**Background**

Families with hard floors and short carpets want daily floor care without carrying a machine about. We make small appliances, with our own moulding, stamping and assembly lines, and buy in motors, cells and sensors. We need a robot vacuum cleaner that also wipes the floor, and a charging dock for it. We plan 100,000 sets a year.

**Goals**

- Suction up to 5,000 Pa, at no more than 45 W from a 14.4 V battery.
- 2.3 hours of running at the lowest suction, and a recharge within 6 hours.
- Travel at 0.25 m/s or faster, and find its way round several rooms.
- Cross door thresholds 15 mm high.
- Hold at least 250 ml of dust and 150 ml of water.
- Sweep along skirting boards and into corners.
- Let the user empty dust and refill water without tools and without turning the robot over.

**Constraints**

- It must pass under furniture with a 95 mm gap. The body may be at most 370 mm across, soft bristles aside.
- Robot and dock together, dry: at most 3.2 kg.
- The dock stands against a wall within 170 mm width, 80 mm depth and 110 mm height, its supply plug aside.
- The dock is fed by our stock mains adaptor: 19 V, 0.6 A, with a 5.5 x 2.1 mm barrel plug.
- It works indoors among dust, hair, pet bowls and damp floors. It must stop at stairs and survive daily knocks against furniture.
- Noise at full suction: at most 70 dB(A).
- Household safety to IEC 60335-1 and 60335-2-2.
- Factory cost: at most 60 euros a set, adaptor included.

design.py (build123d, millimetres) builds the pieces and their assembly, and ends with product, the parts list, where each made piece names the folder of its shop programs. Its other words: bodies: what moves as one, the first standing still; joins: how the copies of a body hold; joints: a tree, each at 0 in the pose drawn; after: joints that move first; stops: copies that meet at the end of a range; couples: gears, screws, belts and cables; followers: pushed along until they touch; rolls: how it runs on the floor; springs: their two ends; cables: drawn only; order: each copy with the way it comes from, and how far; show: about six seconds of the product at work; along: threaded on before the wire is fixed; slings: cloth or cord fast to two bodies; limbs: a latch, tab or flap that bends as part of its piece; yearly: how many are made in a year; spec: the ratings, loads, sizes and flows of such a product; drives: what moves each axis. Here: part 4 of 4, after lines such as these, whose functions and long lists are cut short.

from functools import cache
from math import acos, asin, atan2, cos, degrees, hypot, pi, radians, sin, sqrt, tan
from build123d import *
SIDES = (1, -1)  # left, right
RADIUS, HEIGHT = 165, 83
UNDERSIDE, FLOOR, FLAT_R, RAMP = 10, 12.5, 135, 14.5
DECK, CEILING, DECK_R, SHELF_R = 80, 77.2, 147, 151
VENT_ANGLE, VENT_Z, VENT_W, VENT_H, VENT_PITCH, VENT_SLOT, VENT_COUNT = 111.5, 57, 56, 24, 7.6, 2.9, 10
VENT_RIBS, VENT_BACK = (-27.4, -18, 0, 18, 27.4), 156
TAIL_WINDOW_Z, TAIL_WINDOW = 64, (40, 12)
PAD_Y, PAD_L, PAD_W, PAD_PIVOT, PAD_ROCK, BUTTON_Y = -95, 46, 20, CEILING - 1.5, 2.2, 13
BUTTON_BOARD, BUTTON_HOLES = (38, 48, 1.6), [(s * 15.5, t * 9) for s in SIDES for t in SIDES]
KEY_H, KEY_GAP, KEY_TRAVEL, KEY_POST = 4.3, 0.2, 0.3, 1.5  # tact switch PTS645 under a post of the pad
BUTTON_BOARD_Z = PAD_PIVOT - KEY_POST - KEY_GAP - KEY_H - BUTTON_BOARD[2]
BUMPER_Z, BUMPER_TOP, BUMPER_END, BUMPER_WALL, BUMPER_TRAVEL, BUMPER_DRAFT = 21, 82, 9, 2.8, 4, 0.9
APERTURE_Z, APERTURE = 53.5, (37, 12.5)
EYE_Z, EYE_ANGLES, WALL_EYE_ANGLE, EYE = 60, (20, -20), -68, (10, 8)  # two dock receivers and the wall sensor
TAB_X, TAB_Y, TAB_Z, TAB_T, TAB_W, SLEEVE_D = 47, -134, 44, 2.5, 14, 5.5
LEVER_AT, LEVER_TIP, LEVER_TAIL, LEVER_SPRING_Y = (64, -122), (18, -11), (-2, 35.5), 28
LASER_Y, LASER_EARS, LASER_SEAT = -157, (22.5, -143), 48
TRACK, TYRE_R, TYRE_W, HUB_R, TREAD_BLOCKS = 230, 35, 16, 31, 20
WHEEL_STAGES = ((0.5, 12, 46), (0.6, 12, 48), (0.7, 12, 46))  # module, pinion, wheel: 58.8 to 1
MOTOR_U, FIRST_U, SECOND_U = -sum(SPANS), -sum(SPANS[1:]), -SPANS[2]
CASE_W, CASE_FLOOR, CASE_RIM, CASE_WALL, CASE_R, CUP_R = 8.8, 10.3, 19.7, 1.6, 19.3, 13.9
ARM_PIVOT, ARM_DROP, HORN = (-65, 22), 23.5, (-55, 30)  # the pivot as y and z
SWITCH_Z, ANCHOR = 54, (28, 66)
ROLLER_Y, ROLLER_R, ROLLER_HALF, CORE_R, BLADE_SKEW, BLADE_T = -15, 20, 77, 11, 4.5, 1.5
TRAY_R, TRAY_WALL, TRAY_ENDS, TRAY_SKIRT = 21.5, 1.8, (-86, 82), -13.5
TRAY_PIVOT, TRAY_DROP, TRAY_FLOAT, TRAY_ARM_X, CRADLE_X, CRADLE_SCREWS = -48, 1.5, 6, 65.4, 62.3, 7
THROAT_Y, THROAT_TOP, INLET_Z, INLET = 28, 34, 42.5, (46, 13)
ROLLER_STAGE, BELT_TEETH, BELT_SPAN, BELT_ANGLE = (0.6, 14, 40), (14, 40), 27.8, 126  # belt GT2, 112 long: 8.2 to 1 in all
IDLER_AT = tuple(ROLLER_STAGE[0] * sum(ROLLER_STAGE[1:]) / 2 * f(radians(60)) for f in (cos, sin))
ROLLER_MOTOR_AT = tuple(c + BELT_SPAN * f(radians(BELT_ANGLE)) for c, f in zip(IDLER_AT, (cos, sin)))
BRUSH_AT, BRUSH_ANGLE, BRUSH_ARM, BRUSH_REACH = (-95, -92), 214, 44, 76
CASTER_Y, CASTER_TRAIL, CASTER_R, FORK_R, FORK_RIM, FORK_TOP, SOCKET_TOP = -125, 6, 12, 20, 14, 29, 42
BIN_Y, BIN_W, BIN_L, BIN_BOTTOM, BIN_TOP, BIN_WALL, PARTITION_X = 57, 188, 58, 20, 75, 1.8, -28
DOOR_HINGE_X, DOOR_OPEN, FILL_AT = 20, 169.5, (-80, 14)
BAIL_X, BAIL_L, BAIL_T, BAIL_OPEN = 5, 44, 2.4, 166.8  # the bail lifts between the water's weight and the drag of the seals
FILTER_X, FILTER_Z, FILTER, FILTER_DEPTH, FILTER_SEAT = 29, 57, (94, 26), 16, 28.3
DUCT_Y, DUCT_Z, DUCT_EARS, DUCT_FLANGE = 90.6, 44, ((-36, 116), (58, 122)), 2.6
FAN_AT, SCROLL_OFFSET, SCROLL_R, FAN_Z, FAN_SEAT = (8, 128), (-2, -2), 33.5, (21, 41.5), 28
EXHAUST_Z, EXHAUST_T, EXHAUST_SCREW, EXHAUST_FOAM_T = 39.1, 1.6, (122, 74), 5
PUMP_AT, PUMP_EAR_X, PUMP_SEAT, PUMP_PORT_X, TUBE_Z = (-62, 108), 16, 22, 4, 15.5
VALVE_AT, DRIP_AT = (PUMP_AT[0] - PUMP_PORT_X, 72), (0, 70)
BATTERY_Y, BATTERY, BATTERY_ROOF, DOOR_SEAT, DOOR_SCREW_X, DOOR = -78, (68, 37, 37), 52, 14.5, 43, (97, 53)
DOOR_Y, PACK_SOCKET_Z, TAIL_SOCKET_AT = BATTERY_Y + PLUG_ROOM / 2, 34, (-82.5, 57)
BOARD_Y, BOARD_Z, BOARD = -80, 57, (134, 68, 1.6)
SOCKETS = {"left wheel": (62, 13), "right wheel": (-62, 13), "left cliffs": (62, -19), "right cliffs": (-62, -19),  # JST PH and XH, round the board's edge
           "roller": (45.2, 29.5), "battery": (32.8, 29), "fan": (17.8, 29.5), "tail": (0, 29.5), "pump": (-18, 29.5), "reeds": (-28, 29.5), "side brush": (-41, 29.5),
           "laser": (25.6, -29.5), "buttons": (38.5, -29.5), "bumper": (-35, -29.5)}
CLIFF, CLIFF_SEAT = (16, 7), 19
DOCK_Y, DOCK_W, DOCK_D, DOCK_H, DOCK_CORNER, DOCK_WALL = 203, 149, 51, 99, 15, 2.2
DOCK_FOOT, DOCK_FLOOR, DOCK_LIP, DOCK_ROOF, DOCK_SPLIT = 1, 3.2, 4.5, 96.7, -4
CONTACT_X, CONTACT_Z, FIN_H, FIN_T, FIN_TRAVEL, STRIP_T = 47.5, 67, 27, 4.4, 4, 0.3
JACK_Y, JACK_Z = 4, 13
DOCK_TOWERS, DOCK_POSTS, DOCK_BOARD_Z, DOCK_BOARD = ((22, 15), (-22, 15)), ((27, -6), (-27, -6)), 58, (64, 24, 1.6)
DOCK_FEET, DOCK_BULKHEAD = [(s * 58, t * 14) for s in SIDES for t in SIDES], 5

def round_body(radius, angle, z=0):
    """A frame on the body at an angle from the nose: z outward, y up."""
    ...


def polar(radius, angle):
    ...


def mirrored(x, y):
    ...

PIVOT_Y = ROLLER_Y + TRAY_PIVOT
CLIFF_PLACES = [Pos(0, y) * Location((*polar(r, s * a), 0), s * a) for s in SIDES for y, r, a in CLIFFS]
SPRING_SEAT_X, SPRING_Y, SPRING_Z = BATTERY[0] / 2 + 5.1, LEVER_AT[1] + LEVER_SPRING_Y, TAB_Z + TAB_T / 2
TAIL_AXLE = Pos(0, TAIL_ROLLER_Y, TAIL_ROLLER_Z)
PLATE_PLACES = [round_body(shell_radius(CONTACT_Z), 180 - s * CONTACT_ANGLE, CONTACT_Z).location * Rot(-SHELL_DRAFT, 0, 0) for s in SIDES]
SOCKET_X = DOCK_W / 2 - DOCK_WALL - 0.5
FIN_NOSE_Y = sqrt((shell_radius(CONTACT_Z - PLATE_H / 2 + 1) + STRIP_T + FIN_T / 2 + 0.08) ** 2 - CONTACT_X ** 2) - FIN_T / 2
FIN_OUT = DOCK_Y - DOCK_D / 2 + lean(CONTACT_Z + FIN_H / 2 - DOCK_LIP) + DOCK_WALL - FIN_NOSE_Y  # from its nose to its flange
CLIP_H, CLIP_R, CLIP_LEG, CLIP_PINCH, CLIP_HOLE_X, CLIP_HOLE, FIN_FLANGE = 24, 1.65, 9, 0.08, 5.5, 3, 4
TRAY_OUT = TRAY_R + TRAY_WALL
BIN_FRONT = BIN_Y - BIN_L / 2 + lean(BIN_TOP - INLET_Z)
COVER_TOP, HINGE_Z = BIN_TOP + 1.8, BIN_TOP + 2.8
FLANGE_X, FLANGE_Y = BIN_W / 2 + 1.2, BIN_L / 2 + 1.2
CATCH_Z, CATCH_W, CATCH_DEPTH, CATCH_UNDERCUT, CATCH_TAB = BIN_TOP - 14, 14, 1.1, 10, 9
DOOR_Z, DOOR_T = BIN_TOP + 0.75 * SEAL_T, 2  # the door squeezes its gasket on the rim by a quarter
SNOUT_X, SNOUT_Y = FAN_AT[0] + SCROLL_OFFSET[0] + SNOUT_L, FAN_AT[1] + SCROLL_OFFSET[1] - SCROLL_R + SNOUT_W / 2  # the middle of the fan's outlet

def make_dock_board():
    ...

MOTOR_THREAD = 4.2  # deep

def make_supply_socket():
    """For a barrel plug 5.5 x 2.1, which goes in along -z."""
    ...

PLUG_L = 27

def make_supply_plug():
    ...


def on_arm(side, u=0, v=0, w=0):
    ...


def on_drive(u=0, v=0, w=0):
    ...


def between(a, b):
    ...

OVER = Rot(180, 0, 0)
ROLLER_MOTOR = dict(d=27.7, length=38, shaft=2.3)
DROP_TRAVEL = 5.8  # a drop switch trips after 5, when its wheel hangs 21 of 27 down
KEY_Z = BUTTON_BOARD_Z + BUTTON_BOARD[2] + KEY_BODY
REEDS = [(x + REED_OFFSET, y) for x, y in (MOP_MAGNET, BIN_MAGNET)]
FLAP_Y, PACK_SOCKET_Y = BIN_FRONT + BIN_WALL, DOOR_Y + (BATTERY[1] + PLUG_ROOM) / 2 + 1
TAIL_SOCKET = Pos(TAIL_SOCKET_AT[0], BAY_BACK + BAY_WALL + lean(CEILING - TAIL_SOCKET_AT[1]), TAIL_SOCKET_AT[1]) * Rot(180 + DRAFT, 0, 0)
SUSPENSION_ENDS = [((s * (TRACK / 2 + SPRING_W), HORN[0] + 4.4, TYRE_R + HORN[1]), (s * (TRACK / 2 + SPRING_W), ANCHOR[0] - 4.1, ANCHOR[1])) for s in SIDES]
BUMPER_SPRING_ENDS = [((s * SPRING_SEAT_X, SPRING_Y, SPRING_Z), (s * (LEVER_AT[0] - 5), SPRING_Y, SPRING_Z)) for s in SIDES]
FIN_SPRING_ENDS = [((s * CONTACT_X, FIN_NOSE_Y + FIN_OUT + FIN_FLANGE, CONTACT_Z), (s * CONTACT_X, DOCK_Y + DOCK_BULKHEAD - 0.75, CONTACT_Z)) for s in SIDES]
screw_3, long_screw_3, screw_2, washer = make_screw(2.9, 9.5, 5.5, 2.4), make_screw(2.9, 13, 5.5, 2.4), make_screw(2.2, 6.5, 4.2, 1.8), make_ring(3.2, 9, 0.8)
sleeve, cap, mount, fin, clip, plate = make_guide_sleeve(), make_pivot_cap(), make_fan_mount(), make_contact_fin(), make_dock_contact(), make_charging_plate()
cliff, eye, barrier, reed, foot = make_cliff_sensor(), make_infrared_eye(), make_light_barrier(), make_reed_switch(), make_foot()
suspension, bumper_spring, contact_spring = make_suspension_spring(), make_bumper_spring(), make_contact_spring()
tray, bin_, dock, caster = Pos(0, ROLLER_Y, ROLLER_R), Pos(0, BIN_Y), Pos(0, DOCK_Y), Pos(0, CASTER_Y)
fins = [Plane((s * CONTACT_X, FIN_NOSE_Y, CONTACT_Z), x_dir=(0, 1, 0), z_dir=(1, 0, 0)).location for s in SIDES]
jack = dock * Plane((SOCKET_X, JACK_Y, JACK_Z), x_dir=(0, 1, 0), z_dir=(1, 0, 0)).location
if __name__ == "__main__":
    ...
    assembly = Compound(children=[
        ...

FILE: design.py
        *[dock * Pos(*at, DOCK_ROOF - 14.5) * OVER * screw_3 for at in DOCK_TOWERS],  # Dock screw
        *[dock * Pos(*at, DOCK_FOOT) * foot for at in DOCK_FEET],  # Dock foot
        dock * Pos(0, DOCK_POSTS[0][1], DOCK_BOARD_Z) * make_dock_board(),  # Dock board-1
        *[dock * Pos(*at, DOCK_BOARD_Z + DOCK_BOARD[2]) * screw_3 for at in DOCK_POSTS],  # Dock board screw
        *[place * fin for place in fins],  # Contact fin
        *[place * clip for place in fins],  # Dock contact
        *[between(*ends) * contact_spring for ends in FIN_SPRING_ENDS],  # Contact spring
        jack * make_supply_socket(),  # Supply socket-1
        jack * make_supply_plug(),  # Supply plug-1
    ])


# ---------------------------------------------------------------- product

X, Y, Z = (1, 0, 0), (0, 1, 0), (0, 0, 1)
ABOVE, BELOW, FRONT, BEHIND, LEFT, RIGHT = Z, (0, 0, -1), (0, -1, 0), Y, X, (-1, 0, 0)
WHITE, GREY, DARK, SMOKE = "#f3f3f1 plastic", "#c9cacc plastic", "#2a2b2e plastic", "#0b0b0e plastic"
HANDS = (("left", 1, 1), ("right", -1, 2))  # name, side, number of the copy


def copies(name, count, first=1):
    return [f"{name}-{k}" for k in range(first, first + count)]


def made(name, material, finish, **more):
    return {name: {"folder": name.lower().replace(" ", "_"), "material": material, "finish": finish, **more}}


def bought(what, *names, **more):
    return {name: {"bought": what, **more} for name in names}


def tapped(d, pitch, places):
    return [{"male": False, "d": d, "pitch": pitch, "from": [*at, 0], "to": [*at, -MOTOR_THREAD]} for at in places]


def put(names, way=None, travel=30, **more):
    step = {"put": [names] if isinstance(names, str) else names, **more}
    return step | {"from": way, "travel": travel} if way else step


def group(name, *steps):
    return {"group": name, "steps": list(steps)}


def hinge(name, on, at, axis, **more):
    return {"name": name, "type": "hinge", "on": on, "moves": name, "at": list(at), "axis": axis, **more}


def slide(name, on, at, axis, travel, **more):
    return {"name": name, "type": "slide", "on": on, "moves": name, "at": list(at), "axis": axis, "range": travel, **more}


def stop(joint, at, *pair):
    return {"joint": joint, "at": at, "between": pair}


def lead(d, finish, start, *points, end, on="frame"):
    """A cable through points, each on the body on or given as (body, point); it leaves along start and arrives along end."""
    points = [p if isinstance(p[0], str) else (on, p) for p in points]
    spots = [Vector(p) for _, p in points]
    ways = [start, *(tuple(((b - a).normalized() + (c - b).normalized()).normalized()) for a, b, c in zip(spots, spots[1:], spots[2:])), end]
    return {"d": d, "finish": finish, "through": [[body, list(p), list(way)] for (body, p), way in zip(points, ways)]}


def pair(d, colour, start, *points, end, on="frame", across=RIGHT, terminals=4):
    """A coloured core and its black return, side by side along one way; at both ends they part for their terminals."""
    way = lead(d, None, start, *points, end=end, on=on)["through"]
    side, cores = Vector(across), ([], [])
    for k, (body, point, ahead) in enumerate(way):
        side = (side - Vector(ahead) * side.dot(Vector(ahead))).normalized()
        apart = {0: d + 3, len(way) - 1: terminals}.get(k, d + 0.2)
        for core, s in zip(cores, SIDES):
            core.append([body, list(Vector(point) + side * s * apart / 2), ahead])
    return [{"d": d, "finish": f"{name} rubber", "through": core} for name, core in zip((colour, "black"), cores)]


def socket(name, back=0):
    return SOCKETS[name][0], BOARD_Y + SOCKETS[name][1] + back, BOARD_Z + BOARD[2]


def along_rim(name, side, z, pin=0):
    """From a socket at the board's rear edge, over the wheel motor and back between hood and spring."""
    x = SOCKETS[name][0]
    return tuple(Vector(socket(name)) + (pin, 0, 0)), (x + side * 8, -52, z - 1), ((x + side * 70) / 2 + side * 2, -59, z), (side * 70, -66, z), (side * 118, -66, z), *((side * (LOOM_X - inset), y, z) for inset, y in ((1, -54), (0, -40), (0, 22), (1, 36))), (side * 120, 62, z)


def cliff_top(side, k, back=0, high=13):
    place = (CLIFF_PLACES[k] * Pos(back, 0)).position
    return side * place.X, place.Y, CLIFF_SEAT + high


def service_loop(pin, shift):
    """From the tail plug down and up again: 90 of slack for the shell."""
    start = (TAIL_SOCKET * Pos(pin, -3, -5)).position
    return tuple(start), (start.X - 1, 100, 69), *((x + shift, y + 0.8 * shift, z) for x, y, z in ((-92, 107, 62), (-92, 107, 32), (-96, 112, 25), (-100, 117, 32), (-100, 117, 60)))


LEVER_SWING, RUN, LID_LIFT, BIN_LIFT, LOOM_X = 13, 270, 200, 70, 129

pieces = {
    **made("Chassis", "ABS", WHITE), **made("Upper shell", "ABS", WHITE), **made("Lid", "ABS", WHITE), **made("Button pad", "ABS", WHITE),
    **made("Tail window", "PC", SMOKE), **made("Battery door", "ABS", WHITE), **made("Charging plate", "brass C260", "nickel", set=True),
    **made("Bumper", "ABS", WHITE), **made("Dark band window", "PC", SMOKE), **made("Lower strip", "ABS", WHITE), **made("Guide sleeve", "acetal (POM)", WHITE),
    **made("Left bumper arm", "acetal (POM)", DARK), **made("Right bumper arm", "acetal (POM)", DARK), **made("Bumper spring", "spring steel", "steel"),
    **made("Left wheel carrier", "ABS", DARK), **made("Right wheel carrier", "ABS", DARK), **made("Left gear case", "ABS", GREY), **made("Right gear case", "ABS", GREY),
    **made("Left gear cover", "ABS", GREY), **made("Right gear cover", "ABS", GREY), **made("Suspension spring", "spring steel", "steel"),
    **made("Motor pinion", "acetal (POM)", WHITE), **made("First gear", "PA6", "#e6dfc8 plastic"), **made("Second gear", "acetal (POM)", WHITE),
    **made("Output gear", "PA6", "#e6dfc8 plastic"), **made("Wheel hub", "ABS", GREY), **made("Tyre", "TPE", "dark grey rubber"),
    **made("Roller tray", "ABS", DARK), **made("Pivot cap", "acetal (POM)", WHITE), **made("Belt case", "ABS", DARK), **made("Belt cover", "ABS", DARK),
    **made("Motor pulley", "acetal (POM)", WHITE), **made("Idler pulley", "acetal (POM)", WHITE), **made("Roller gear", "PA6", "#e6dfc8 plastic"),
    **made("Roller core", "ABS", GREY), **made("Roller blade", "rubber NR", "#e8641b rubber"), **made("Roller plug", "ABS", GREY), **made("End cap", "ABS", GREY),
    **made("Felt washer", "felt", "grey felt"), **made("Roller guard", "ABS", GREY), **made("Guard lip", "rubber NR", "dark grey rubber"), **made("Bellows", "TPE", "dark grey rubber"),
    **made("Side brush", "TPU", GREY), **made("Caster fork", "acetal (POM)", DARK), **made("Caster roller", "acetal (POM)", DARK), **made("Tail roller", "acetal (POM)", DARK),
    **made("Caster stem", "cold-heading steel C10C", "zinc steel"),
    # The container is of a clear ABS (MABS), and the mop cloth of microfibre
    **made("Container", "ABS", "clear"), **made("Tank top", "ABS", "clear"), **made("Bin door", "ABS", "clear"), **made("Bail", "ABS", GREY), **made("Fill plug", "silicone", "grey rubber"),
    **made("Inlet flap", "rubber EPDM", "dark grey rubber"), **made("Filter frame", "ABS", DARK), **made("Filter mesh", "fabric", "white fabric"), **made("Foam filter", "foam", "#3b6fa8 foam"),
    **made("Door gasket", "foam", "black foam"), **made("Outlet gasket", "foam", "black foam"), **made("Fan duct", "ABS", GREY), **made("Fan gasket", "foam", "black foam"), **made("Fan mount", "rubber NR", "black rubber"),
    **made("Exhaust duct", "ABS", GREY), **made("Exhaust foam", "foam", "black foam"), **made("Battery pad", "foam", "black foam"), **made("Mop holder", "ABS", WHITE), **made("Mop cloth", "felt", "#b9bcc0 felt"),
    **made("Main board", "FR4", "green"), **made("Button board", "FR4", "green"), **made("Dock board", "FR4", "green"),
    **made("Dock base", "ABS", WHITE), **made("Dock front", "PC", SMOKE), **made("Dock shell", "ABS", WHITE), **made("Contact fin", "ABS", SMOKE),
    **made("Dock contact", "phosphor bronze", "nickel", flexible=True), **made("Contact spring", "spring steel", "steel"),

    **bought("TAPPING 2.9x13", "Sleeve screw"),
    **bought("TAPPING 2.9x9.5", "Shell screw", "Carrier screw", "Hub screw", "Duct screw", "Fan screw", "Battery door screw", "Board screw", "Laser screw",
             "Exhaust duct screw", "Dock screw", "Dock board screw"),
    **bought("TAPPING 2.2x6.5", "Button board screw", "Strip screw", "Gear cover screw", "Pivot cap screw", "Belt case screw", "Belt cover screw", "Side gearmotor screw",
             "Brush screw", "Pump screw"),
    **bought("ISO7045 M3x5", "Wheel motor screw"), **bought("ISO7045 M2.5x5", "Roller motor screw"),  # each has a nylon locking patch
    **bought("ISO2338 2x14", "Gear pin"), **bought("ISO2338 2x16", "Idler pin"), **bought("ISO2338 2.5x22", "Caster pin", "Tail roller pin"),
    **bought("DIN6799 3.2", "Caster clip"), **bought("FOOT 10x1", "Dock foot"),
    **bought("MAGNET 6x3", "Lid magnet", "Deck magnet", "Container magnet", "Mop magnet"),
    **bought("BEARING 688", "Axle bearing inner ring", "Axle bearing outer ring", "Drive bearing inner ring", "Drive bearing outer ring"),
    **bought("BEARING 684", "Cover bearing inner ring", "Cover bearing outer ring", "End bearing inner ring", "End bearing outer ring"),
    **bought(name := "brushed DC motor RC-370, 12 V 3 W 5600 rpm, with knurled shaft, Hall encoder and suppression capacitors", "Wheel motor", finish="zinc steel", grams=40, threads=tapped(3, 0.5, [(0, 8.5), (0, -8.5)])),
    **bought(name, "Wheel motor rotor", finish="steel", grams=17),
    **bought(name := "brushed DC motor RS-385, 14.4 V 9 W 12500 rpm, with knurled shaft and suppression capacitors", "Roller motor", finish="zinc steel", grams=52, threads=tapped(2.5, 0.45, mirrored(8, 0))),
    **bought(name, "Roller motor rotor", finish="steel", grams=26),
    **bought(name := "geared DC motor RF-500, 40:1, 12 V 1.5 W, with suppression capacitor", "Side gearmotor", finish=WHITE, grams=58),
    **bought(name, "Side gearmotor output", finish=WHITE, material="acetal (POM)", grams=2),
    **bought(name := "brushless DC motor with suction fan, 14.4 V 28 W 30000 rpm 5000 Pa, with ball bearings, driver and speed signal", "Fan", finish=DARK, material="PBT-GF30", grams=95),
    **bought(name, "Fan impeller", finish=GREY, material="PBT-GF30", grams=30),
    **bought(name := "plunger switch 12.8 x 5.8 x 12, stroke 6.8, 30 V 0.1 A", "Drop switch", finish=DARK, grams=1), **bought(name, "Drop switch plunger", finish="red plastic", grams=0.1),
    **bought(name := "tact switch PTS645, 6 x 6 x 4.3, surface-mount", "Key switch", finish=DARK, grams=0.2), **bought(name, "Key plunger", finish=DARK, grams=0.05),
    **bought("steel pin 3 x 30 with a knurled end", "Pivot shaft", finish="steel", material="steel C45", grams=1.7),
    **bought("stainless pin 1.5 x 10 with a knurled end", "Door pin", "Bail pin", finish="steel", material="stainless steel 304", grams=0.14),
    **bought("self-adhesive hook tape 16 x 150", "Hook tape", finish=WHITE, material="PA6", grams=1),
    **bought("large washer ISO 7093, 3.2 x 9 x 0.8", "Fan washer", finish="zinc steel", material="mild steel S235", grams=0.35),
    **bought("toothed belt GT2, 2 mm pitch, 112 x 5", "Drive belt", finish="black rubber", material="rubber", grams=1),
    **bought("spiral strip brush, nylon bristles", "Bristle row", finish=DARK, material="PA6", grams=4),
    **bought("tuft of nylon bristles 0.15", "Bristle tuft", finish="#d9d9d9 plastic", material="PA6", grams=0.3),
    **bought("washable pleated HEPA filter 91 x 23 x 10, with a pull tab", "HEPA filter", finish=WHITE, material="PP", grams=8),
    **bought("diaphragm water pump 5 V 0.5 W, 4 ml/min, with suppression capacitor", "Water pump", finish=GREY, grams=24),
    **bought("silicone slit valve 8 mm", "Tank valve", finish="grey rubber", material="silicone", grams=0.3),
    **bought("barbed elbow 2.6 mm with spike", "Tank elbow", finish=WHITE, material="ABS", grams=0.3),
    **bought("barbed elbow 2.6 mm with nozzle", "Drip elbow", finish=WHITE, material="ABS", grams=0.3),
    **bought("silicone tube 2.5 x 4.2, 22 long", "Suction tube", finish="clear", material="silicone", grams=0.3),
    **bought("silicone tube 2.5 x 4.2, 75 long", "Delivery tube", finish="clear", material="silicone", grams=0.8),
    **bought("lithium-ion battery 14.4 V 2.6 Ah, four 18650 cells with protection board and thermistor", "Battery", finish="#2f9e57 plastic", grams=195),
    **bought("laser range sensor, Class 1, 120 degrees, 4 m, 5 V 0.8 W, UART", "Laser module", finish=SMOKE, grams=16),
    **bought("infrared cliff sensor 3.3 V with clear cover: emitter on a lead of its own, analogue output", "Cliff sensor", finish=DARK, grams=2),
    **bought("infrared sensor 3.3 V, 38 kHz", "Infrared eye", finish=DARK, grams=0.6),
    **bought("reflective infrared sensor 3.3 V: emitter on a lead of its own, analogue output", "Wall sensor", finish=DARK, grams=0.6),
    **bought("twin infrared receiver 3.3 V, 38 kHz", "Tail receiver", finish=DARK, grams=2),
    **bought("slotted light barrier, 5 mm gap", "Light barrier", finish=DARK, grams=0.5),
    **bought("reed switch in a moulded case, 30 V 0.1 A", "Reed switch", finish=DARK, grams=0.5),
    **bought("speaker 42 x 22, 8 ohm 1 W", "Speaker", finish=DARK, grams=9),
    **bought("wire-to-wire socket, 5 ways of 3 A, 2.5 mm pitch", "Battery socket", finish=WHITE, material="PA6", grams=1),
    **bought("wire-to-wire plug, 5 ways of 3 A, 2.5 mm pitch, with latch", "Battery plug", finish=WHITE, material="PA6", grams=0.6),
    **bought("wire-to-wire socket, 9 ways of 2 A, 2 mm pitch", "Tail socket", finish=WHITE, material="PA6", grams=1.2),
    **bought("wire-to-wire plug, 9 ways of 2 A, 2 mm pitch, with latch", "Tail plug", finish=WHITE, material="PA6", grams=0.8),
    **bought("DC socket 5.5 x 2.1", "Supply socket", finish=DARK, grams=2),
    **bought("DC plug 5.5 x 2.1 on the lead of a mains adaptor 19 V 0.6 A", "Supply plug", finish=WHITE, grams=5),
}

bodies = {
    "frame": ["Chassis-1"],
    "lid": ["Lid-1", *copies("Lid magnet", 4)],
    "buttons": ["Button pad-1"], "home key": ["Key plunger-1"], "power key": ["Key plunger-2"],
    "bumper": ["Bumper-1", "Dark band window-1", "Lower strip-1", *copies("Strip screw", 6), *copies("Infrared eye", 2), "Wall sensor-1"],
    "tray": ["Roller tray-1", "Belt case-1", "Belt cover-1", "Roller motor-1", "Drive belt-1", "Idler pin-1", "Drive bearing outer ring-1", "End cap-1", "End bearing outer ring-1",
             "Roller guard-1", "Guard lip-1", *copies("Belt case screw", 2), *copies("Belt cover screw", 3), *copies("Roller motor screw", 2)],
    "roller": ["Roller gear-1", "Drive bearing inner ring-1", "Roller core-1", "Roller plug-1", "End bearing inner ring-1", *copies("Roller blade", 2), *copies("Bristle row", 2),
               *copies("Felt washer", 2)],
    "idler": ["Idler pulley-1"], "roller motor": ["Roller motor rotor-1", "Motor pulley-1"],
    "side brush": ["Side gearmotor output-1", "Side brush-1", "Brush screw-1", *copies("Bristle tuft", 3)],
    "fan": ["Fan impeller-1"],
    "caster swivel": ["Caster fork-1", "Caster stem-1", "Caster clip-1", "Caster pin-1"], "caster roller": ["Caster roller-1"], "tail roller": ["Tail roller-1"],
    "container": ["Container-1", "Tank top-1", "Fill plug-1", "Tank valve-1", "Container magnet-1", "Inlet flap-1", "Filter frame-1", "Filter mesh-1", "Foam filter-1", "HEPA filter-1",
                  *copies("Door pin", 2)],
    "bin door": ["Bin door-1", "Door gasket-1"], "bail": ["Bail-1", *copies("Bail pin", 2)],
    "dock": ["Dock base-1", "Dock front-1", "Dock shell-1", "Dock board-1", "Supply socket-1", "Supply plug-1", *copies("Dock foot", 4), *copies("Dock screw", 2), *copies("Dock board screw", 2),
             *copies("Contact spring", 2)],
}

joins = [
    *([name, "Lid-1", "glue"] for name in copies("Lid magnet", 4)),
    *([name, "Upper shell-1", "glue"] for name in (*copies("Deck magnet", 4), "Tail window-1", "Exhaust foam-1", "Speaker-1")),
    *([name, "Upper shell-1", "stake"] for name in copies("Charging plate", 2)),  # its tabs are folded over
    ["Tail receiver-1", "Tail window-1", "glue"],
    *([name, "Button board-1", "solder"] for name in copies("Key switch", 2)),
    *([name, "Main board-1", "solder"] for name in copies("Light barrier", 2)),
    *([name, "Bumper-1", "glue"] for name in ("Dark band window-1", *copies("Infrared eye", 2), "Wall sensor-1")),
    *([name, "Chassis-1", "glue"] for name in (*copies("Cliff sensor", 6), *copies("Reed switch", 2), "Tank elbow-1", "Drip elbow-1", "Bellows-1", "Battery socket-1", "Tail socket-1")),
    *([name, "Roller core-1", "glue"] for name in (*copies("Roller blade", 2), *copies("Bristle row", 2), "Felt washer-1")),
    ["Roller plug-1", "Roller core-1", "glue"], ["Felt washer-2", "Roller plug-1", "glue"], ["End bearing inner ring-1", "Roller plug-1", "press"],
    ["End bearing outer ring-1", "End cap-1", "press"], ["Drive bearing outer ring-1", "Belt case-1", "press"], ["Drive bearing inner ring-1", "Roller gear-1", "press"],
    ["Idler pin-1", "Belt case-1", "press"],  # its other end lies in the belt cover
    ["Motor pulley-1", "Roller motor rotor-1", "press"], ["Roller guard-1", "Roller tray-1", "snap"],
    ["Guard lip-1", "Roller guard-1", "glue"], ["Bellows-1", "Roller tray-1", "glue"],
    *(["Side brush-1", name, "overmould"] for name in copies("Bristle tuft", 3)),
    ["Caster stem-1", "Caster fork-1", "press"], ["Caster pin-1", "Caster fork-1", "snap"], ["Caster clip-1", "Caster stem-1", "snap"], ["Tail roller pin-1", "Chassis-1", "snap"],
    ["Tank top-1", "Container-1", "weld"], ["Container magnet-1", "Container-1", "glue"],
    ["Fill plug-1", "Tank top-1", "press"], ["Tank valve-1", "Container-1", "press"],  # both button into their holes like grommets
    ["Inlet flap-1", "Container-1", "glue"], ["Filter frame-1", "Container-1", "snap"], ["Door gasket-1", "Bin door-1", "glue"],
    ["HEPA filter-1", "Filter frame-1", "press"],
    *([name, "Tank top-1", "press"] for name in copies("Door pin", 2)), *([name, "Bail-1", "press"] for name in copies("Bail pin", 2)),
    ["Outlet gasket-1", "Fan duct-1", "glue"], ["Fan gasket-1", "Fan duct-1", "glue"], ["Battery pad-1", "Battery door-1", "glue"],
    ["Suction tube-1", "Tank elbow-1", "press"], ["Suction tube-1", "Water pump-1", "press"], ["Delivery tube-1", "Drip elbow-1", "press"], ["Delivery tube-1", "Water pump-1", "press"],
    ["Mop holder-1", "Chassis-1", "snap"], ["Mop magnet-1", "Mop holder-1", "glue"],
    ["Hook tape-1", "Mop holder-1", "glue"],
    ["Mop cloth-1", "Hook tape-1", "glue"],  # its loops cling to the hooks, and it peels off for washing
    *([name, "Dock base-1", "glue"] for name in copies("Dock foot", 4)),
    ["Supply socket-1", "Dock base-1", "glue"],
    ["Supply plug-1", "Supply socket-1", "press"], ["Battery plug-1", "Battery socket-1", "press"], ["Tail plug-1", "Tail socket-1", "press"],  # plugged in, and held by a contact spring and a latch
]

joints = [
    slide("bumper", "frame", (0, TAB_Y, TAB_Z), Y, [0, BUMPER_TRAVEL], holds_by="load"),  # two springs return it through the arms; a knock on a flank also swings it by END_FLOAT
    hinge("tray", "frame", (0, PIVOT_Y, ROLLER_R), X, range=[-TRAY_DROP, TRAY_FLOAT], lifted=True, holds_by="load"),  # its weight lays the roller on the floor
    hinge("roller", "tray", (0, ROLLER_Y, ROLLER_R), X),
    hinge("idler", "tray", on_drive(*IDLER_AT, 8).position, X),
    hinge("roller motor", "tray", on_drive(*ROLLER_MOTOR_AT).position, X),
    hinge("side brush", "frame", (*BRUSH_AT, 16), Z),
    hinge("fan", "frame", (*FAN_AT, FAN_SEAT), Z),
    hinge("caster swivel", "frame", (0, CASTER_Y, FORK_TOP + 6), Z),
    hinge("caster roller", "caster swivel", (0, CASTER_Y + CASTER_TRAIL, CASTER_R), X),
    hinge("tail roller", "frame", TAIL_AXLE.position, X),
    # No joint ties the dock to the robot: it stands on the floor with its back to a wall, which takes the contacts' push, and the robot drives off
    slide("dock", "frame", (0, DOCK_Y, CONTACT_Z), Y, [0, RUN], loose=True),
    slide("lid", "frame", (0, 0, DECK), Z, [0, LID_LIFT], loose=True),  # four pairs of magnets hold it down; a press on its tail tips it for the fingers
    slide("container", "frame", (0, BIN_Y, BIN_TOP), Z, [0, BIN_LIFT], comes_out=True, holds_by="hand", after={"lid": LID_LIFT}),
    hinge("bin door", "container", (DOOR_HINGE_X, BIN_Y, HINGE_Z), FRONT, range=[0, DOOR_OPEN], holds_by="hand", after={"lid": LID_LIFT, "container": BIN_LIFT, "door catch": 6}),
    hinge("bail", "container", (BAIL_X, BIN_Y, HINGE_Z), BEHIND, range=[0, BAIL_OPEN], holds_by="hand", after={"lid": LID_LIFT}),
    hinge("buttons", "frame", (0, PAD_Y, PAD_PIVOT), X, range=[-PAD_ROCK, PAD_ROCK], holds_by="hand"),  # the springs in the two keys centre it
    slide("home key", "frame", (0, PAD_Y + BUTTON_Y, KEY_Z), Z, [-KEY_TRAVEL, 0]),
    slide("power key", "frame", (0, PAD_Y - BUTTON_Y, KEY_Z), Z, [-KEY_TRAVEL, 0]),
]
stops = [
    stop("bumper", 0, "Bumper-1", "Guide sleeve-1"), stop("bumper", BUMPER_TRAVEL, "Bumper-1", "Chassis-1"),
    stop("tray", -TRAY_DROP, "Roller tray-1", "Chassis-1"), stop("tray", TRAY_FLOAT, "Roller tray-1", "Upper shell-1"),
    stop("container", 0, "Container-1", "Chassis-1"), stop("bin door", 0, "Bin door-1", "Container-1"), stop("bin door", DOOR_OPEN, "Bin door-1", "Tank top-1"),
    stop("bail", 0, "Bail-1", "Tank top-1"), stop("bail", BAIL_OPEN, "Bail-1", "Tank top-1"),
    *(stop("buttons", s * PAD_ROCK, "Button pad-1", "Upper shell-1") for s in SIDES),
]
couples = [
    {"follows": "idler", "drive": "roller", "ratio": -ROLLER_STAGE[2] / ROLLER_STAGE[1], "between": ["Idler pulley-1", "Roller gear-1"]},
    {"follows": "roller motor", "drive": "idler", "between": ["Motor pulley-1", "Idler pulley-1"], "belt": "Drive belt-1"},
]
followers = [{"joint": name, "between": [plunger, "Button pad-1"], "toward": 1} for name, plunger in zip(("home key", "power key"), copies("Key plunger", 2))]
drives = [
    {"joint": "roller", "by": ["Roller motor-1", "Roller motor rotor-1"], "rated": 0.045, "peak": 0.25, "speed": 1300 * 6},
    {"joint": "side brush", "by": ["Side gearmotor-1", "Side gearmotor output-1"], "rated": 0.03, "peak": 0.12, "speed": 160 * 6},
    {"joint": "fan", "by": ["Fan-1", "Fan impeller-1"], "rated": 0.0066, "peak": 0.012, "speed": 30000 * 6},
]
springs, wheel_modules, wheel_leads = [], [], []

for hand, s, n in HANDS:
    case, cover, carrier, lever = (f"{hand.title()} {kind}-1" for kind in ("gear case", "gear cover", "wheel carrier", "bumper arm"))
    arm, out, inward = f"{hand} arm", (s, 0, 0), (-s, 0, 0)
    pins, motor_screws, cover_screws = copies("Gear pin", 2, 2 * n - 1), copies("Wheel motor screw", 2, 2 * n - 1), copies("Gear cover screw", 3, 3 * n - 2)
    axle_bearing, cover_bearing = ([f"{kind} bearing {ring} ring-{n}" for ring in ("inner", "outer")] for kind in ("Axle", "Cover"))
    train = [(f"{hand} wheel", f"Output gear-{n}", 0), (f"{hand} second gear", f"Second gear-{n}", SECOND_U), (f"{hand} first gear", f"First gear-{n}", FIRST_U),
             (f"{hand} motor", f"Motor pinion-{n}", MOTOR_U)]
    bodies |= {name: [gear] for name, gear, _ in train}
    bodies[f"{hand} wheel"] += [f"Wheel hub-{n}", f"Tyre-{n}", f"Hub screw-{n}", axle_bearing[0], cover_bearing[0]]
    bodies[f"{hand} motor"] += [f"Wheel motor rotor-{n}"]
    bodies |= {arm: [case, cover, f"Wheel motor-{n}", axle_bearing[1], cover_bearing[1], *pins, *motor_screws, *cover_screws],
               f"{hand} drop switch": [f"Drop switch plunger-{n}"], f"{hand} bumper arm": [lever], f"{hand} contact": [f"Contact fin-{n}", f"Dock contact-{n}"]}
    joins += [*([name, case, "press"] for name in (*pins, axle_bearing[1])), [cover_bearing[1], cover, "press"], [cover_bearing[0], f"Output gear-{n}", "press"],
              [axle_bearing[0], f"Output gear-{n}", "press"], [f"Motor pinion-{n}", f"Wheel motor rotor-{n}", "press"], [f"Tyre-{n}", f"Wheel hub-{n}", "overmould"],
              [f"Pivot shaft-{n}", carrier, "press"], [f"Drop switch-{n}", carrier, "glue"], [f"Dock contact-{n}", f"Contact fin-{n}", "snap"], [f"Wheel hub-{n}", f"Output gear-{n}", "press"]]
    joints += [hinge(arm, "frame", (s * TRACK / 2, *ARM_PIVOT), RIGHT, range=[0, ARM_DROP], lifted=True, holds_by="load"),
               *(hinge(name, arm, on_arm(s, u, 0, CASE_FLOOR).position, X) for name, _, u in train),
               slide(f"{hand} drop switch", "frame", (s * TRACK / 2, MOTOR_U, SWITCH_Z), Z, [-DROP_TRAVEL, 0]),
               hinge(f"{hand} bumper arm", "frame", (s * LEVER_AT[0], LEVER_AT[1], SPRING_Z), (0, 0, s), range=[0, LEVER_SWING]),
               slide(f"{hand} contact", "dock", (s * CONTACT_X, DOCK_Y, CONTACT_Z), Y, [0, FIN_TRAVEL], holds_by="load")]
    stops += [stop(arm, 0, case, carrier), stop(arm, ARM_DROP, case, "Chassis-1"),
              stop(f"{hand} contact", 0, f"Contact fin-{n}", "Dock front-1"), stop(f"{hand} contact", FIN_TRAVEL, f"Contact fin-{n}", "Dock shell-1")]
    couples += [{"follows": small[0], "drive": large[0], "ratio": -wheel / pinion, "between": [small[1], large[1]]}
                for large, small, (_, pinion, wheel) in zip(train, train[1:], WHEEL_STAGES[::-1])]
    followers += [{"joint": f"{hand} drop switch", "between": [f"Drop switch plunger-{n}", case], "toward": -1},
                  {"joint": f"{hand} bumper arm", "between": [lever, "Bumper-1"], "toward": -1}]
    springs += [{"copy": f"{kind} spring-{n}", "from": [a, ends[n - 1][0]], "to": [b, ends[n - 1][1]]} for kind, a, b, ends in (
        ("Suspension", arm, "frame", SUSPENSION_ENDS), ("Bumper", "frame", f"{hand} bumper arm", BUMPER_SPRING_ENDS), ("Contact", f"{hand} contact", "dock", FIN_SPRING_ENDS))]
    drives.append({"joint": f"{hand} wheel", "by": [f"Wheel motor-{n}", f"Wheel motor rotor-{n}"], "rated": 0.12, "peak": 0.6, "speed": 82 * 6})
    wheel_modules += [
        group(f"{hand} wheel", put(f"Wheel hub-{n}"), put(f"Tyre-{n}", out, 20)),
        group(f"{hand} cover", put(cover), put(cover_bearing, inward, 10)),
        group(arm, put(case), put([f"Wheel motor-{n}", f"Wheel motor rotor-{n}"], inward, 35), put(motor_screws, out, 20), put(f"Motor pinion-{n}", out, 15), put(axle_bearing, out, 20),
              put(pins, out, 20), put(f"Output gear-{n}", out), put(f"First gear-{n}", out, 15), put(f"Second gear-{n}", out, 15), put(f"@{hand} cover", out, 10),
              put(cover_screws, out, 12), put(f"@{hand} wheel", inward, 50), put(f"Hub screw-{n}", inward, 20)),
        group(f"{hand} wheel module", put(carrier), put(f"@{arm}", path=[(0, 5.5, 0), (0, 0, -70)]), put(f"Pivot shaft-{n}", out, 45),
              put(f"Suspension spring-{n}", out, 20), put([f"Drop switch-{n}", f"Drop switch plunger-{n}"], ABOVE, 25)),
    ]
    wheel_leads += [
        *pair(1.5, "red", ABOVE, socket(f"{hand} wheel", -5), (s * 72, -71, 67), (s * 88, -68, 62), (s * 91, -58, 55), (arm, (s * 89.5, MOTOR_U, TYRE_R + 10.4)), end=BELOW, across=Y),
        *pair(1, "white", ABOVE, socket(f"{hand} wheel", 5), (s * 74, -63, 72), (s * 86, -62, 74), (s * 100, -55, 74), (s * 112, -53, 73), (s * 115, MOTOR_U, SWITCH_Z + 12), end=BELOW, across=Y),
        *pair(1.1, "yellow", ABOVE, socket(f"{hand} cliffs", -3), (s * 57, -106, 66), (s * 44, -118, 64), (s * 42, -128, 54), (s * 35, -137, 43), cliff_top(s, 0), end=BELOW, across=FRONT),
        *pair(1.1, "yellow", ABOVE, socket(f"{hand} cliffs"), (s * 70, -100, 66), (s * 92, -102, 58), (s * 106, -99, 46), cliff_top(s, 1), end=BELOW, across=FRONT),
        *pair(1.1, "yellow", ABOVE, socket(f"{hand} cliffs", 3), (s * 72, -95, 66), (s * 112, -84, 62), (s * 128, -66, 60), (s * LOOM_X, -48, 60), (s * LOOM_X, 32, 60), (s * 128.5, 43, 50),
             (s * 129, 49, 37), (s * 135, 54, 32), (s * 144, 51, 30), cliff_top(s, 2, CLIFF[0] / 2, 10.5), end=(s * 0.2, -1, 0), across=FRONT, terminals=2.5),
    ]

order = [
    *wheel_modules,
    group("roller drive", put("Belt case-1"), put(["Drive bearing inner ring-1", "Drive bearing outer ring-1"], LEFT, 25), put("Roller gear-1", LEFT, 35),
          put(["Roller motor-1", "Roller motor rotor-1"], RIGHT, 25), put(copies("Roller motor screw", 2), LEFT, 25), put("Idler pin-1", LEFT, 20), put("Idler pulley-1", LEFT, 20),
          put("Motor pulley-1", LEFT, 12), put("Drive belt-1", LEFT, 12), put("Belt cover-1", LEFT, 14), put(copies("Belt cover screw", 3), LEFT, 12)),
    group("tray", put("Roller tray-1"), put("@roller drive", LEFT, 45), put(copies("Belt case screw", 2), LEFT, 25), put("Bellows-1", BEHIND, 10)),
    group("end cap", put("End cap-1"), put(["End bearing inner ring-1", "End bearing outer ring-1"], LEFT, 10)),
    group("roller", put("Roller core-1"), put("Roller blade-1", ABOVE, 10), put("Roller blade-2", BELOW, 10), put("Bristle row-1", BEHIND, 20), put("Bristle row-2", FRONT, 20),
          put("Roller plug-1", RIGHT, 12), put("Felt washer-1", LEFT, 5), put("Felt washer-2", RIGHT, 10), put("@end cap", RIGHT, 10)),
    group("guard", put("Roller guard-1"), put("Guard lip-1", BELOW, 10)),
    group("side brush", put(copies("Bristle tuft", 3)), put("Side brush-1", ABOVE, 15)),
    group("caster roller", put("Caster roller-1"), put("Caster pin-1", LEFT, 25)),
    group("caster", put("Caster fork-1"), put("Caster stem-1", ABOVE, 15), put("@caster roller", BELOW, 25)),
    group("tail roller", put("Tail roller-1"), put("Tail roller pin-1", LEFT, 25)),
    group("filter", put("Filter frame-1"), put("Filter mesh-1", BEHIND, 20), put("Foam filter-1", BEHIND, 20), put("HEPA filter-1", BEHIND, 15)),
    group("bin door", put("Bin door-1"), put("Door gasket-1", BELOW, 30)),
    group("container covers", put("Tank top-1"), put("@bin door", ABOVE, 30), put("Door pin-1", BEHIND, 15), put("Door pin-2", FRONT, 15),
          put("Bail-1", ABOVE, 8), put("Bail pin-1", BEHIND, 15), put("Bail pin-2", FRONT, 15)),
    group("container", put("Container-1"), put("Tank valve-1", ABOVE, 60), put("Container magnet-1", BELOW, 6), put("Inlet flap-1", ABOVE, 45),
          put("@container covers", ABOVE, 30), put("Fill plug-1", ABOVE, 10), put("@filter", BEHIND, 25)),
    group("bumper", put("Bumper-1"), put("Dark band window-1", FRONT, 160),
          *(put(name, tuple(-round_body(0, a).z_dir), 10) for name, a in zip((*copies("Infrared eye", 2), "Wall sensor-1"), (*EYE_ANGLES, WALL_EYE_ANGLE))),
          put("Lower strip-1", BELOW, 10), put(copies("Strip screw", 6), BELOW, 12)),
    group("button board", put("Button board-1"), put(["Key switch-1", "Key plunger-1"], ABOVE, 5), put(["Key switch-2", "Key plunger-2"], ABOVE, 5)),
    group("shell", put("Upper shell-1"), put(copies("Deck magnet", 4), ABOVE, 12), put("Button pad-1", BELOW, 20), put("@button board", BELOW, 15),
          put(copies("Button board screw", 4), BELOW, 12), put("Tail window-1", BEHIND, 10), put("Tail receiver-1", BELOW, 55),
          *(put(name, tuple(Plane(place).z_dir), 10) for name, place in zip(copies("Charging plate", 2), PLATE_PLACES)), put("Exhaust foam-1", BELOW, 60), put("Speaker-1", BELOW, 55)),
    group("lid", put("Lid-1"), put(copies("Lid magnet", 4), BELOW, 6)),
    group("duct", put("Fan duct-1"), put("Outlet gasket-1", FRONT, 8), put("Fan gasket-1", BELOW, 8)),
    group("pump", put("Water pump-1"), put(["Suction tube-1", "Delivery tube-1"], FRONT, 10), put("Tank elbow-1", FRONT, 8), put("Drip elbow-1", LEFT, 8)),
    group("main board", put("Main board-1"), put(copies("Light barrier", 2), BELOW, 5)),
    group("battery door", put("Battery door-1"), put("Battery pad-1", ABOVE, 8)),
    group("mop", put("Mop holder-1"), put("Mop magnet-1", ABOVE, 6), put("Hook tape-1", BELOW, 6), put("Mop cloth-1", BELOW, 8)),
    *(group(f"{hand} contact", put(f"Contact fin-{n}"), put(f"Dock contact-{n}", FRONT), put(f"Contact spring-{n}", BEHIND, 45)) for hand, _, n in HANDS),
    group("dock front", put("Dock front-1"), put("@left contact", BEHIND), put("@right contact", BEHIND)),
    group("dock", put("Dock base-1"), put("Supply socket-1", ABOVE, 15), put("Dock board-1", ABOVE), put(copies("Dock board screw", 2), ABOVE), put("@dock front", ABOVE, 90),
          put("Dock shell-1", ABOVE, 100), put(copies("Dock screw", 2), BELOW, 95), put(copies("Dock foot", 4), BELOW, 5), put("Supply plug-1", LEFT, 15)),

    put("Chassis-1"), put(copies("Cliff sensor", 6), ABOVE, 70), put(copies("Reed switch", 2), ABOVE, 70), put("Battery socket-1", BELOW, 45), put("Tail socket-1", BEHIND, 10),
    put("@caster", BELOW, 40), put("Caster clip-1", RIGHT, 8), put("@tail roller", BELOW, 15),
    put("@tray", ABOVE, 80), put(copies("Pivot cap", 2), ABOVE, 60), put(copies("Pivot cap screw", 4), ABOVE, 65),
    put(["Side gearmotor-1", "Side gearmotor output-1"], ABOVE, 70), put(copies("Side gearmotor screw", 2), ABOVE, 65),
    put("@left wheel module", ABOVE, 80), put("@right wheel module", ABOVE, 80), put(copies("Carrier screw", 6), ABOVE, 65),
    put("@pump", ABOVE, 75), put(copies("Pump screw", 2), ABOVE, 65),
    put("Exhaust duct-1", ABOVE, 65), put("Exhaust duct screw-1", ABOVE, 50),
    put(copies("Fan mount", 3), ABOVE, 55), put(["Fan-1", "Fan impeller-1"], ABOVE, 65), put(copies("Fan mount", 3, 4), ABOVE, 50),
    put(copies("Fan washer", 3), ABOVE, 50), put(copies("Fan screw", 3), ABOVE, 60),
    put("@duct", ABOVE, 45), put(copies("Duct screw", 2), ABOVE, 45),
    put(["Left bumper arm-1", "Right bumper arm-1"], ABOVE, 40), put(copies("Bumper spring", 2), path=[(0, 0, 40)]),
    put("Laser module-1", ABOVE, 35), put(copies("Laser screw", 2), ABOVE, 40),
    put("@bumper", FRONT, 180), put(copies("Guide sleeve", 4), ABOVE, 45), put(copies("Sleeve screw", 4), ABOVE, 45),
    put("@main board", ABOVE, 35), put(copies("Board screw", 4), ABOVE, 35),
    put("Tail plug-1", ABOVE, 30),  # like the buttons' plug it goes in on its service loop, while the shell is held above
    put("@shell", ABOVE, 70), put(copies("Shell screw", 8), BELOW, 75),
    put("Battery plug-1", BELOW, 40), put("Battery-1", BELOW, 55), put("@battery door", BELOW, 20), put(copies("Battery door screw", 2), BELOW, 25),
    put("@roller", path=[(-5.7, 0, 0), (0, 0, -45)]), put("@guard", BELOW, 25),
    put("@side brush", BELOW, 20), put("Brush screw-1", BELOW, 20),
    put("@container", ABOVE, 70), put("@lid", ABOVE, 10), put("@mop", BELOW, 25), put("@dock", BEHIND, 20),
]

# Rails:   adaptor 19 V 0.6 A -> dock socket -> dock board -> contacts -> charging plates -> charger MAX1873 on the main board, up to 0.6 A to 16.8 V -> fuse -> battery
#          battery 14.4 V, fuse 5 A -> main switch, latched by the power key -> motor rail
#          motor rail or dock -> step-down 5 V 2 A (laser, pump, amplifier) -> regulator 3.3 V 0.4 A (controllers, sensors)
# Wheels:  a bridge DRV8871 each, 1 A at stall; encoder and drop switch go to the controller by the same 8-way loom
# Roller:  low-side MOSFET with a shunt, 0.6 A running, cut off at 2.5 A. Side brush: the same, cut off at 0.3 A. Pump: a low-side MOSFET. Two wires each
# Fan:     its own driver on the motor rail, 2 A, on a plug of 3 A; speed command and speed signal by the same 4-way lead
# Speaker: a bridged amplifier PAM8302, through the tail plug like the charging plates and the tail receiver
# Sensors: laser by UART; cliff and wall sensors on analogue inputs, with switched emitters; infrared eyes, tail receiver, reed switches, light barriers and keys on digital inputs
# There is no emergency stop: the power key, the cliff sensors and the drop switches halt the motors.
# A loom of more than two cores is drawn by its supply and its return
cables = [
    *wheel_leads,
    *pair(1.7, "red", BEHIND, (10.5, BATTERY_Y + BATTERY[1] / 2, 38), (12, -55.5, 32), (11, -55, 22), (4, -54.6, 19), (0, PACK_SOCKET_Y - 3, PACK_SOCKET_Z - 5), end=ABOVE),
    *pair(1.7, "red", ABOVE, (0, PACK_SOCKET_Y - 3, PACK_SOCKET_Z + 13), (0, -51.5, 51.5), (2, -45, 52.5), (24, -42, 57), (32, -42, 67), socket("battery"), end=BELOW),
    *pair(1.3, "red", ABOVE, socket("roller"), (38, -44, 69), (30, -32, 66), ("tray", tuple(on_drive(*ROLLER_MOTOR_AT, -52).position)),
          ("tray", tuple(on_drive(*ROLLER_MOTOR_AT, -42).position)), end=LEFT, terminals=ROLLER_MOTOR["d"] - 8),
    *pair(1.1, "red", ABOVE, socket("side brush"), (-48, -44, 67), (-66, -44, 58), (-72, -68, 51), (-74, -82, 50), (-75, -88, 41), end=BELOW),
    *pair(1.3, "orange", ABOVE, socket("laser"), (23, -118, 66), (14, -126, 59), (8, LASER_Y + 22, APERTURE_Z + 2), end=FRONT),
    *pair(1.2, "white", ABOVE, socket("buttons"), (42, -104, 71), (58, -100, 73), (74, -88, 73), (70, -76, 73), (50, -78, 73), (26, -74, 70), (12, -70, 64), (3, -72, 63),  # with 90 of slack for the shell
          (0, PAD_Y + BUTTON_BOARD[1] / 2 - 2.5, BUTTON_BOARD_Z), end=ABOVE),
    *pair(1.2, "white", ABOVE, socket("bumper"), (-42, -118, 68), (-56, -130, 66), ("bumper", (*polar(152, -20), EYE_Z + 1)), ("bumper", (*polar(159, -20), EYE_Z)), end=tuple(round_body(0, -20).z_dir)),
    *pair(1, "white", RIGHT, *(("bumper", (*polar(r, a), z)) for r, a, z in ((159.5, 18.2, EYE_Z), (159, 11, 66), (159, 0, 67), (159, -11, 66), (159.5, -18.2, EYE_Z))), end=RIGHT, across=Z),
    *pair(1, "white", RIGHT, *(("bumper", (*polar(r, a), EYE_Z)) for r, a in ((159.5, -21.8), (159.6, -30), (160.2, -42), (160.2, -54), (160.2, -62), (160, -66))),
          end=tuple(-round_body(0, -66).x_dir), across=Z),
    *pair(1.4, "blue", ABOVE, *along_rim("fan", 1, 64)[:-1], (120, 50, 56), (110, 58, 38), (104, 78, 29), (102, 96, 18), (84, 112, 17), (66, 115, 27), (50, 115, 34), (38.5, 118, 35), end=RIGHT),
    *pair(1.6, "red", ABOVE, *along_rim("tail", -1, 69.5), (-106, 84, 60), (-100, 97, 42), (-90, 96, 33), (-83, 93.5, 36), tuple((TAIL_SOCKET * Pos(0, -3, 13)).position), end=ABOVE),
    lead(1.6, "red rubber", ABOVE, *service_loop(8, 9), (-78, 132, 67), (-66, 143, 67), (-40, 136, 68), (30, 136, 68), (44, 144, 64), (46, 153.5, 57.5), end=BEHIND),
    lead(1.6, "black rubber", ABOVE, *service_loop(6, 7), (-80, 132, 64), (-66, 142.5, 63), (-52, 147, 60), (-46, 153.5, 57.5), end=BEHIND),
    *pair(1.2, "white", ABOVE, *service_loop(0, 3.5), (-84, 122, 68), (-50, 122, 64), (-24, 150, 64), (-15, 157.5, TAIL_WINDOW_Z), end=LEFT),
    *pair(1.1, "orange", ABOVE, *service_loop(-6, 0), (-112, 106, 69), (-126, 92, 68), (-128, 62, 60), (*polar(VENT_BACK - 7, -VENT_ANGLE), VENT_Z), end=tuple(round_body(0, -VENT_ANGLE).z_dir)),
    *pair(1.1, "red", ABOVE, *along_rim("pump", -1, 66), (-104, 92, 61), (-80, 106, 58), (-66, 108, 55), (*PUMP_AT, 48), end=BELOW),
    *pair(1, "green", ABOVE, *along_rim("reeds", -1, 63), (-104, 92, 52), (-80, 96, 32), (-56, 93, 24), (-53.5, 86, 14.4), (-40, 79, 13.8), (4, 78, 13.8), (REEDS[0][0] - 8, REEDS[0][1], 14), end=LEFT),
    *pair(1, "green", LEFT, (REEDS[0][0] + 8, REEDS[0][1], 14), (REEDS[1][0] - 8, REEDS[1][1], 14), end=LEFT, across=Y),
    *pair(1.3, "red", RIGHT, (SOCKET_X - 14, DOCK_Y + JACK_Y, JACK_Z + 2), (44, DOCK_Y - 4, 20), (31, DOCK_Y + 1, 29), (14, DOCK_Y, 42), (10, DOCK_Y + 1, DOCK_BOARD_Z), end=ABOVE, on="dock", across=BELOW),
    *(lead(1.4, colour, BEHIND, (f"{hand} contact", (s * CONTACT_X - FIN_T / 2 - 0.3, FIN_NOSE_Y + FIN_OUT + FIN_FLANGE - 1, CONTACT_Z - CLIP_H / 2 + 2)), (s * 44, DOCK_Y - 6, 46), (s * 34, DOCK_Y + 1, 46), (s * 20, DOCK_Y + 1, DOCK_BOARD_Z), end=ABOVE, on="dock")
      for (hand, s, _), colour in zip(HANDS, ("red rubber", "black rubber"))),
    lead(3.4, "white rubber", LEFT, (SOCKET_X + PLUG_L, DOCK_Y + JACK_Y, JACK_Z), (110, DOCK_Y + 14, 9), (114, DOCK_Y + 36, 4), (109, DOCK_Y + 62, 2), end=BEHIND, on="dock"),
]

product = {
    "name": "Robot vacuum cleaner and mop with charging dock",
    "yearly": 100000,
    "pieces": pieces, "bodies": bodies, "joins": joins, "joints": joints, "stops": stops, "couples": couples, "followers": followers,
    "springs": springs, "drives": drives, "cables": cables, "order": order,
    "slings": [["Bellows-1", "tray", "frame"]],
    "limbs": [
        {"name": "door catch", "of": "Bin door-1", "box": [[FLANGE_X - 1.6, -CATCH_W / 2 - 0.3, CATCH_Z - CATCH_TAB - 1], [FLANGE_X + 3, CATCH_W / 2 + 0.3, DOOR_Z - 0.1]],
         "at": [FLANGE_X + 1.9, 0, DOOR_Z - 0.1], "axis": FRONT, "range": [0, 6], "after": {"lid": LID_LIFT, "container": BIN_LIFT}},
    ],
    "rolls": {"along": FRONT, "wheels": [["left wheel", "Tyre-1"], ["right wheel", "Tyre-2"], ["caster roller", "Caster roller-1"]]},
    "show": [
        {"move": {"buttons": PAD_ROCK}, "seconds": 0.3},
        {"move": {"buttons": 0, "fan": 720, "roller": 360, "side brush": 120}, "seconds": 0.5},
        {"move": {"roll": RUN - 10, "dock": RUN - 10, "fan": 4320, "roller": 2160, "side brush": 840}, "seconds": 2.4, "steady": True},
        {"move": {"bumper": BUMPER_TRAVEL, "tray": TRAY_FLOAT, "roll": RUN, "dock": RUN, "fan": 5040, "roller": 2520, "side brush": 960}, "seconds": 0.5},
        {"move": {"bumper": 0, "tray": 0, "roll": 0, "dock": 0, "fan": 7920, "roller": 3960, "side brush": 1560}, "seconds": 2, "steady": True},
        {"move": {"lid": LID_LIFT}, "seconds": 0.7},
        {"move": {"bail": 90}, "seconds": 0.3},
        {"move": {"container": BIN_LIFT}, "seconds": 0.7},
    ],
    "spec": {
        "size": [2 * RADIUS, None, DOCK_H],
        "grams": 2800,
        "volts": 14.4, "watts": 45, "run_hours": 2.3,  # the watts at full suction, the hours at the lowest
        "flows": [  # air from the roller to the container's flap, from the filter to the fan's eye and from the fan to the vent's foam; water from the tank to the mop
            {"of": "air", "bar": 0.05, "in": [0, ROLLER_Y + TRAY_OUT, TRAY_SKIRT + ROLLER_R + 4], "out": [0, BIN_FRONT + 1, INLET_Z], "bore": 8},
            {"of": "air", "bar": 0.05, "in": [FILTER_X, DUCT_Y, FILTER_Z], "out": [*FAN_AT, DUCT_Z], "bore": 12},
            {"of": "air", "bar": 0.003, "in": [SNOUT_X, SNOUT_Y, FAN_SEAT], "out": [*polar(VENT_BACK - EXHAUST_FOAM_T - 5, VENT_ANGLE), VENT_Z], "bore": 8},
            {"of": "water", "bar": 0.2, "in": [*VALVE_AT, BIN_BOTTOM + 4], "out": [*DRIP_AT, UNDERSIDE - 1], "bore": 1},
        ],
    },
}
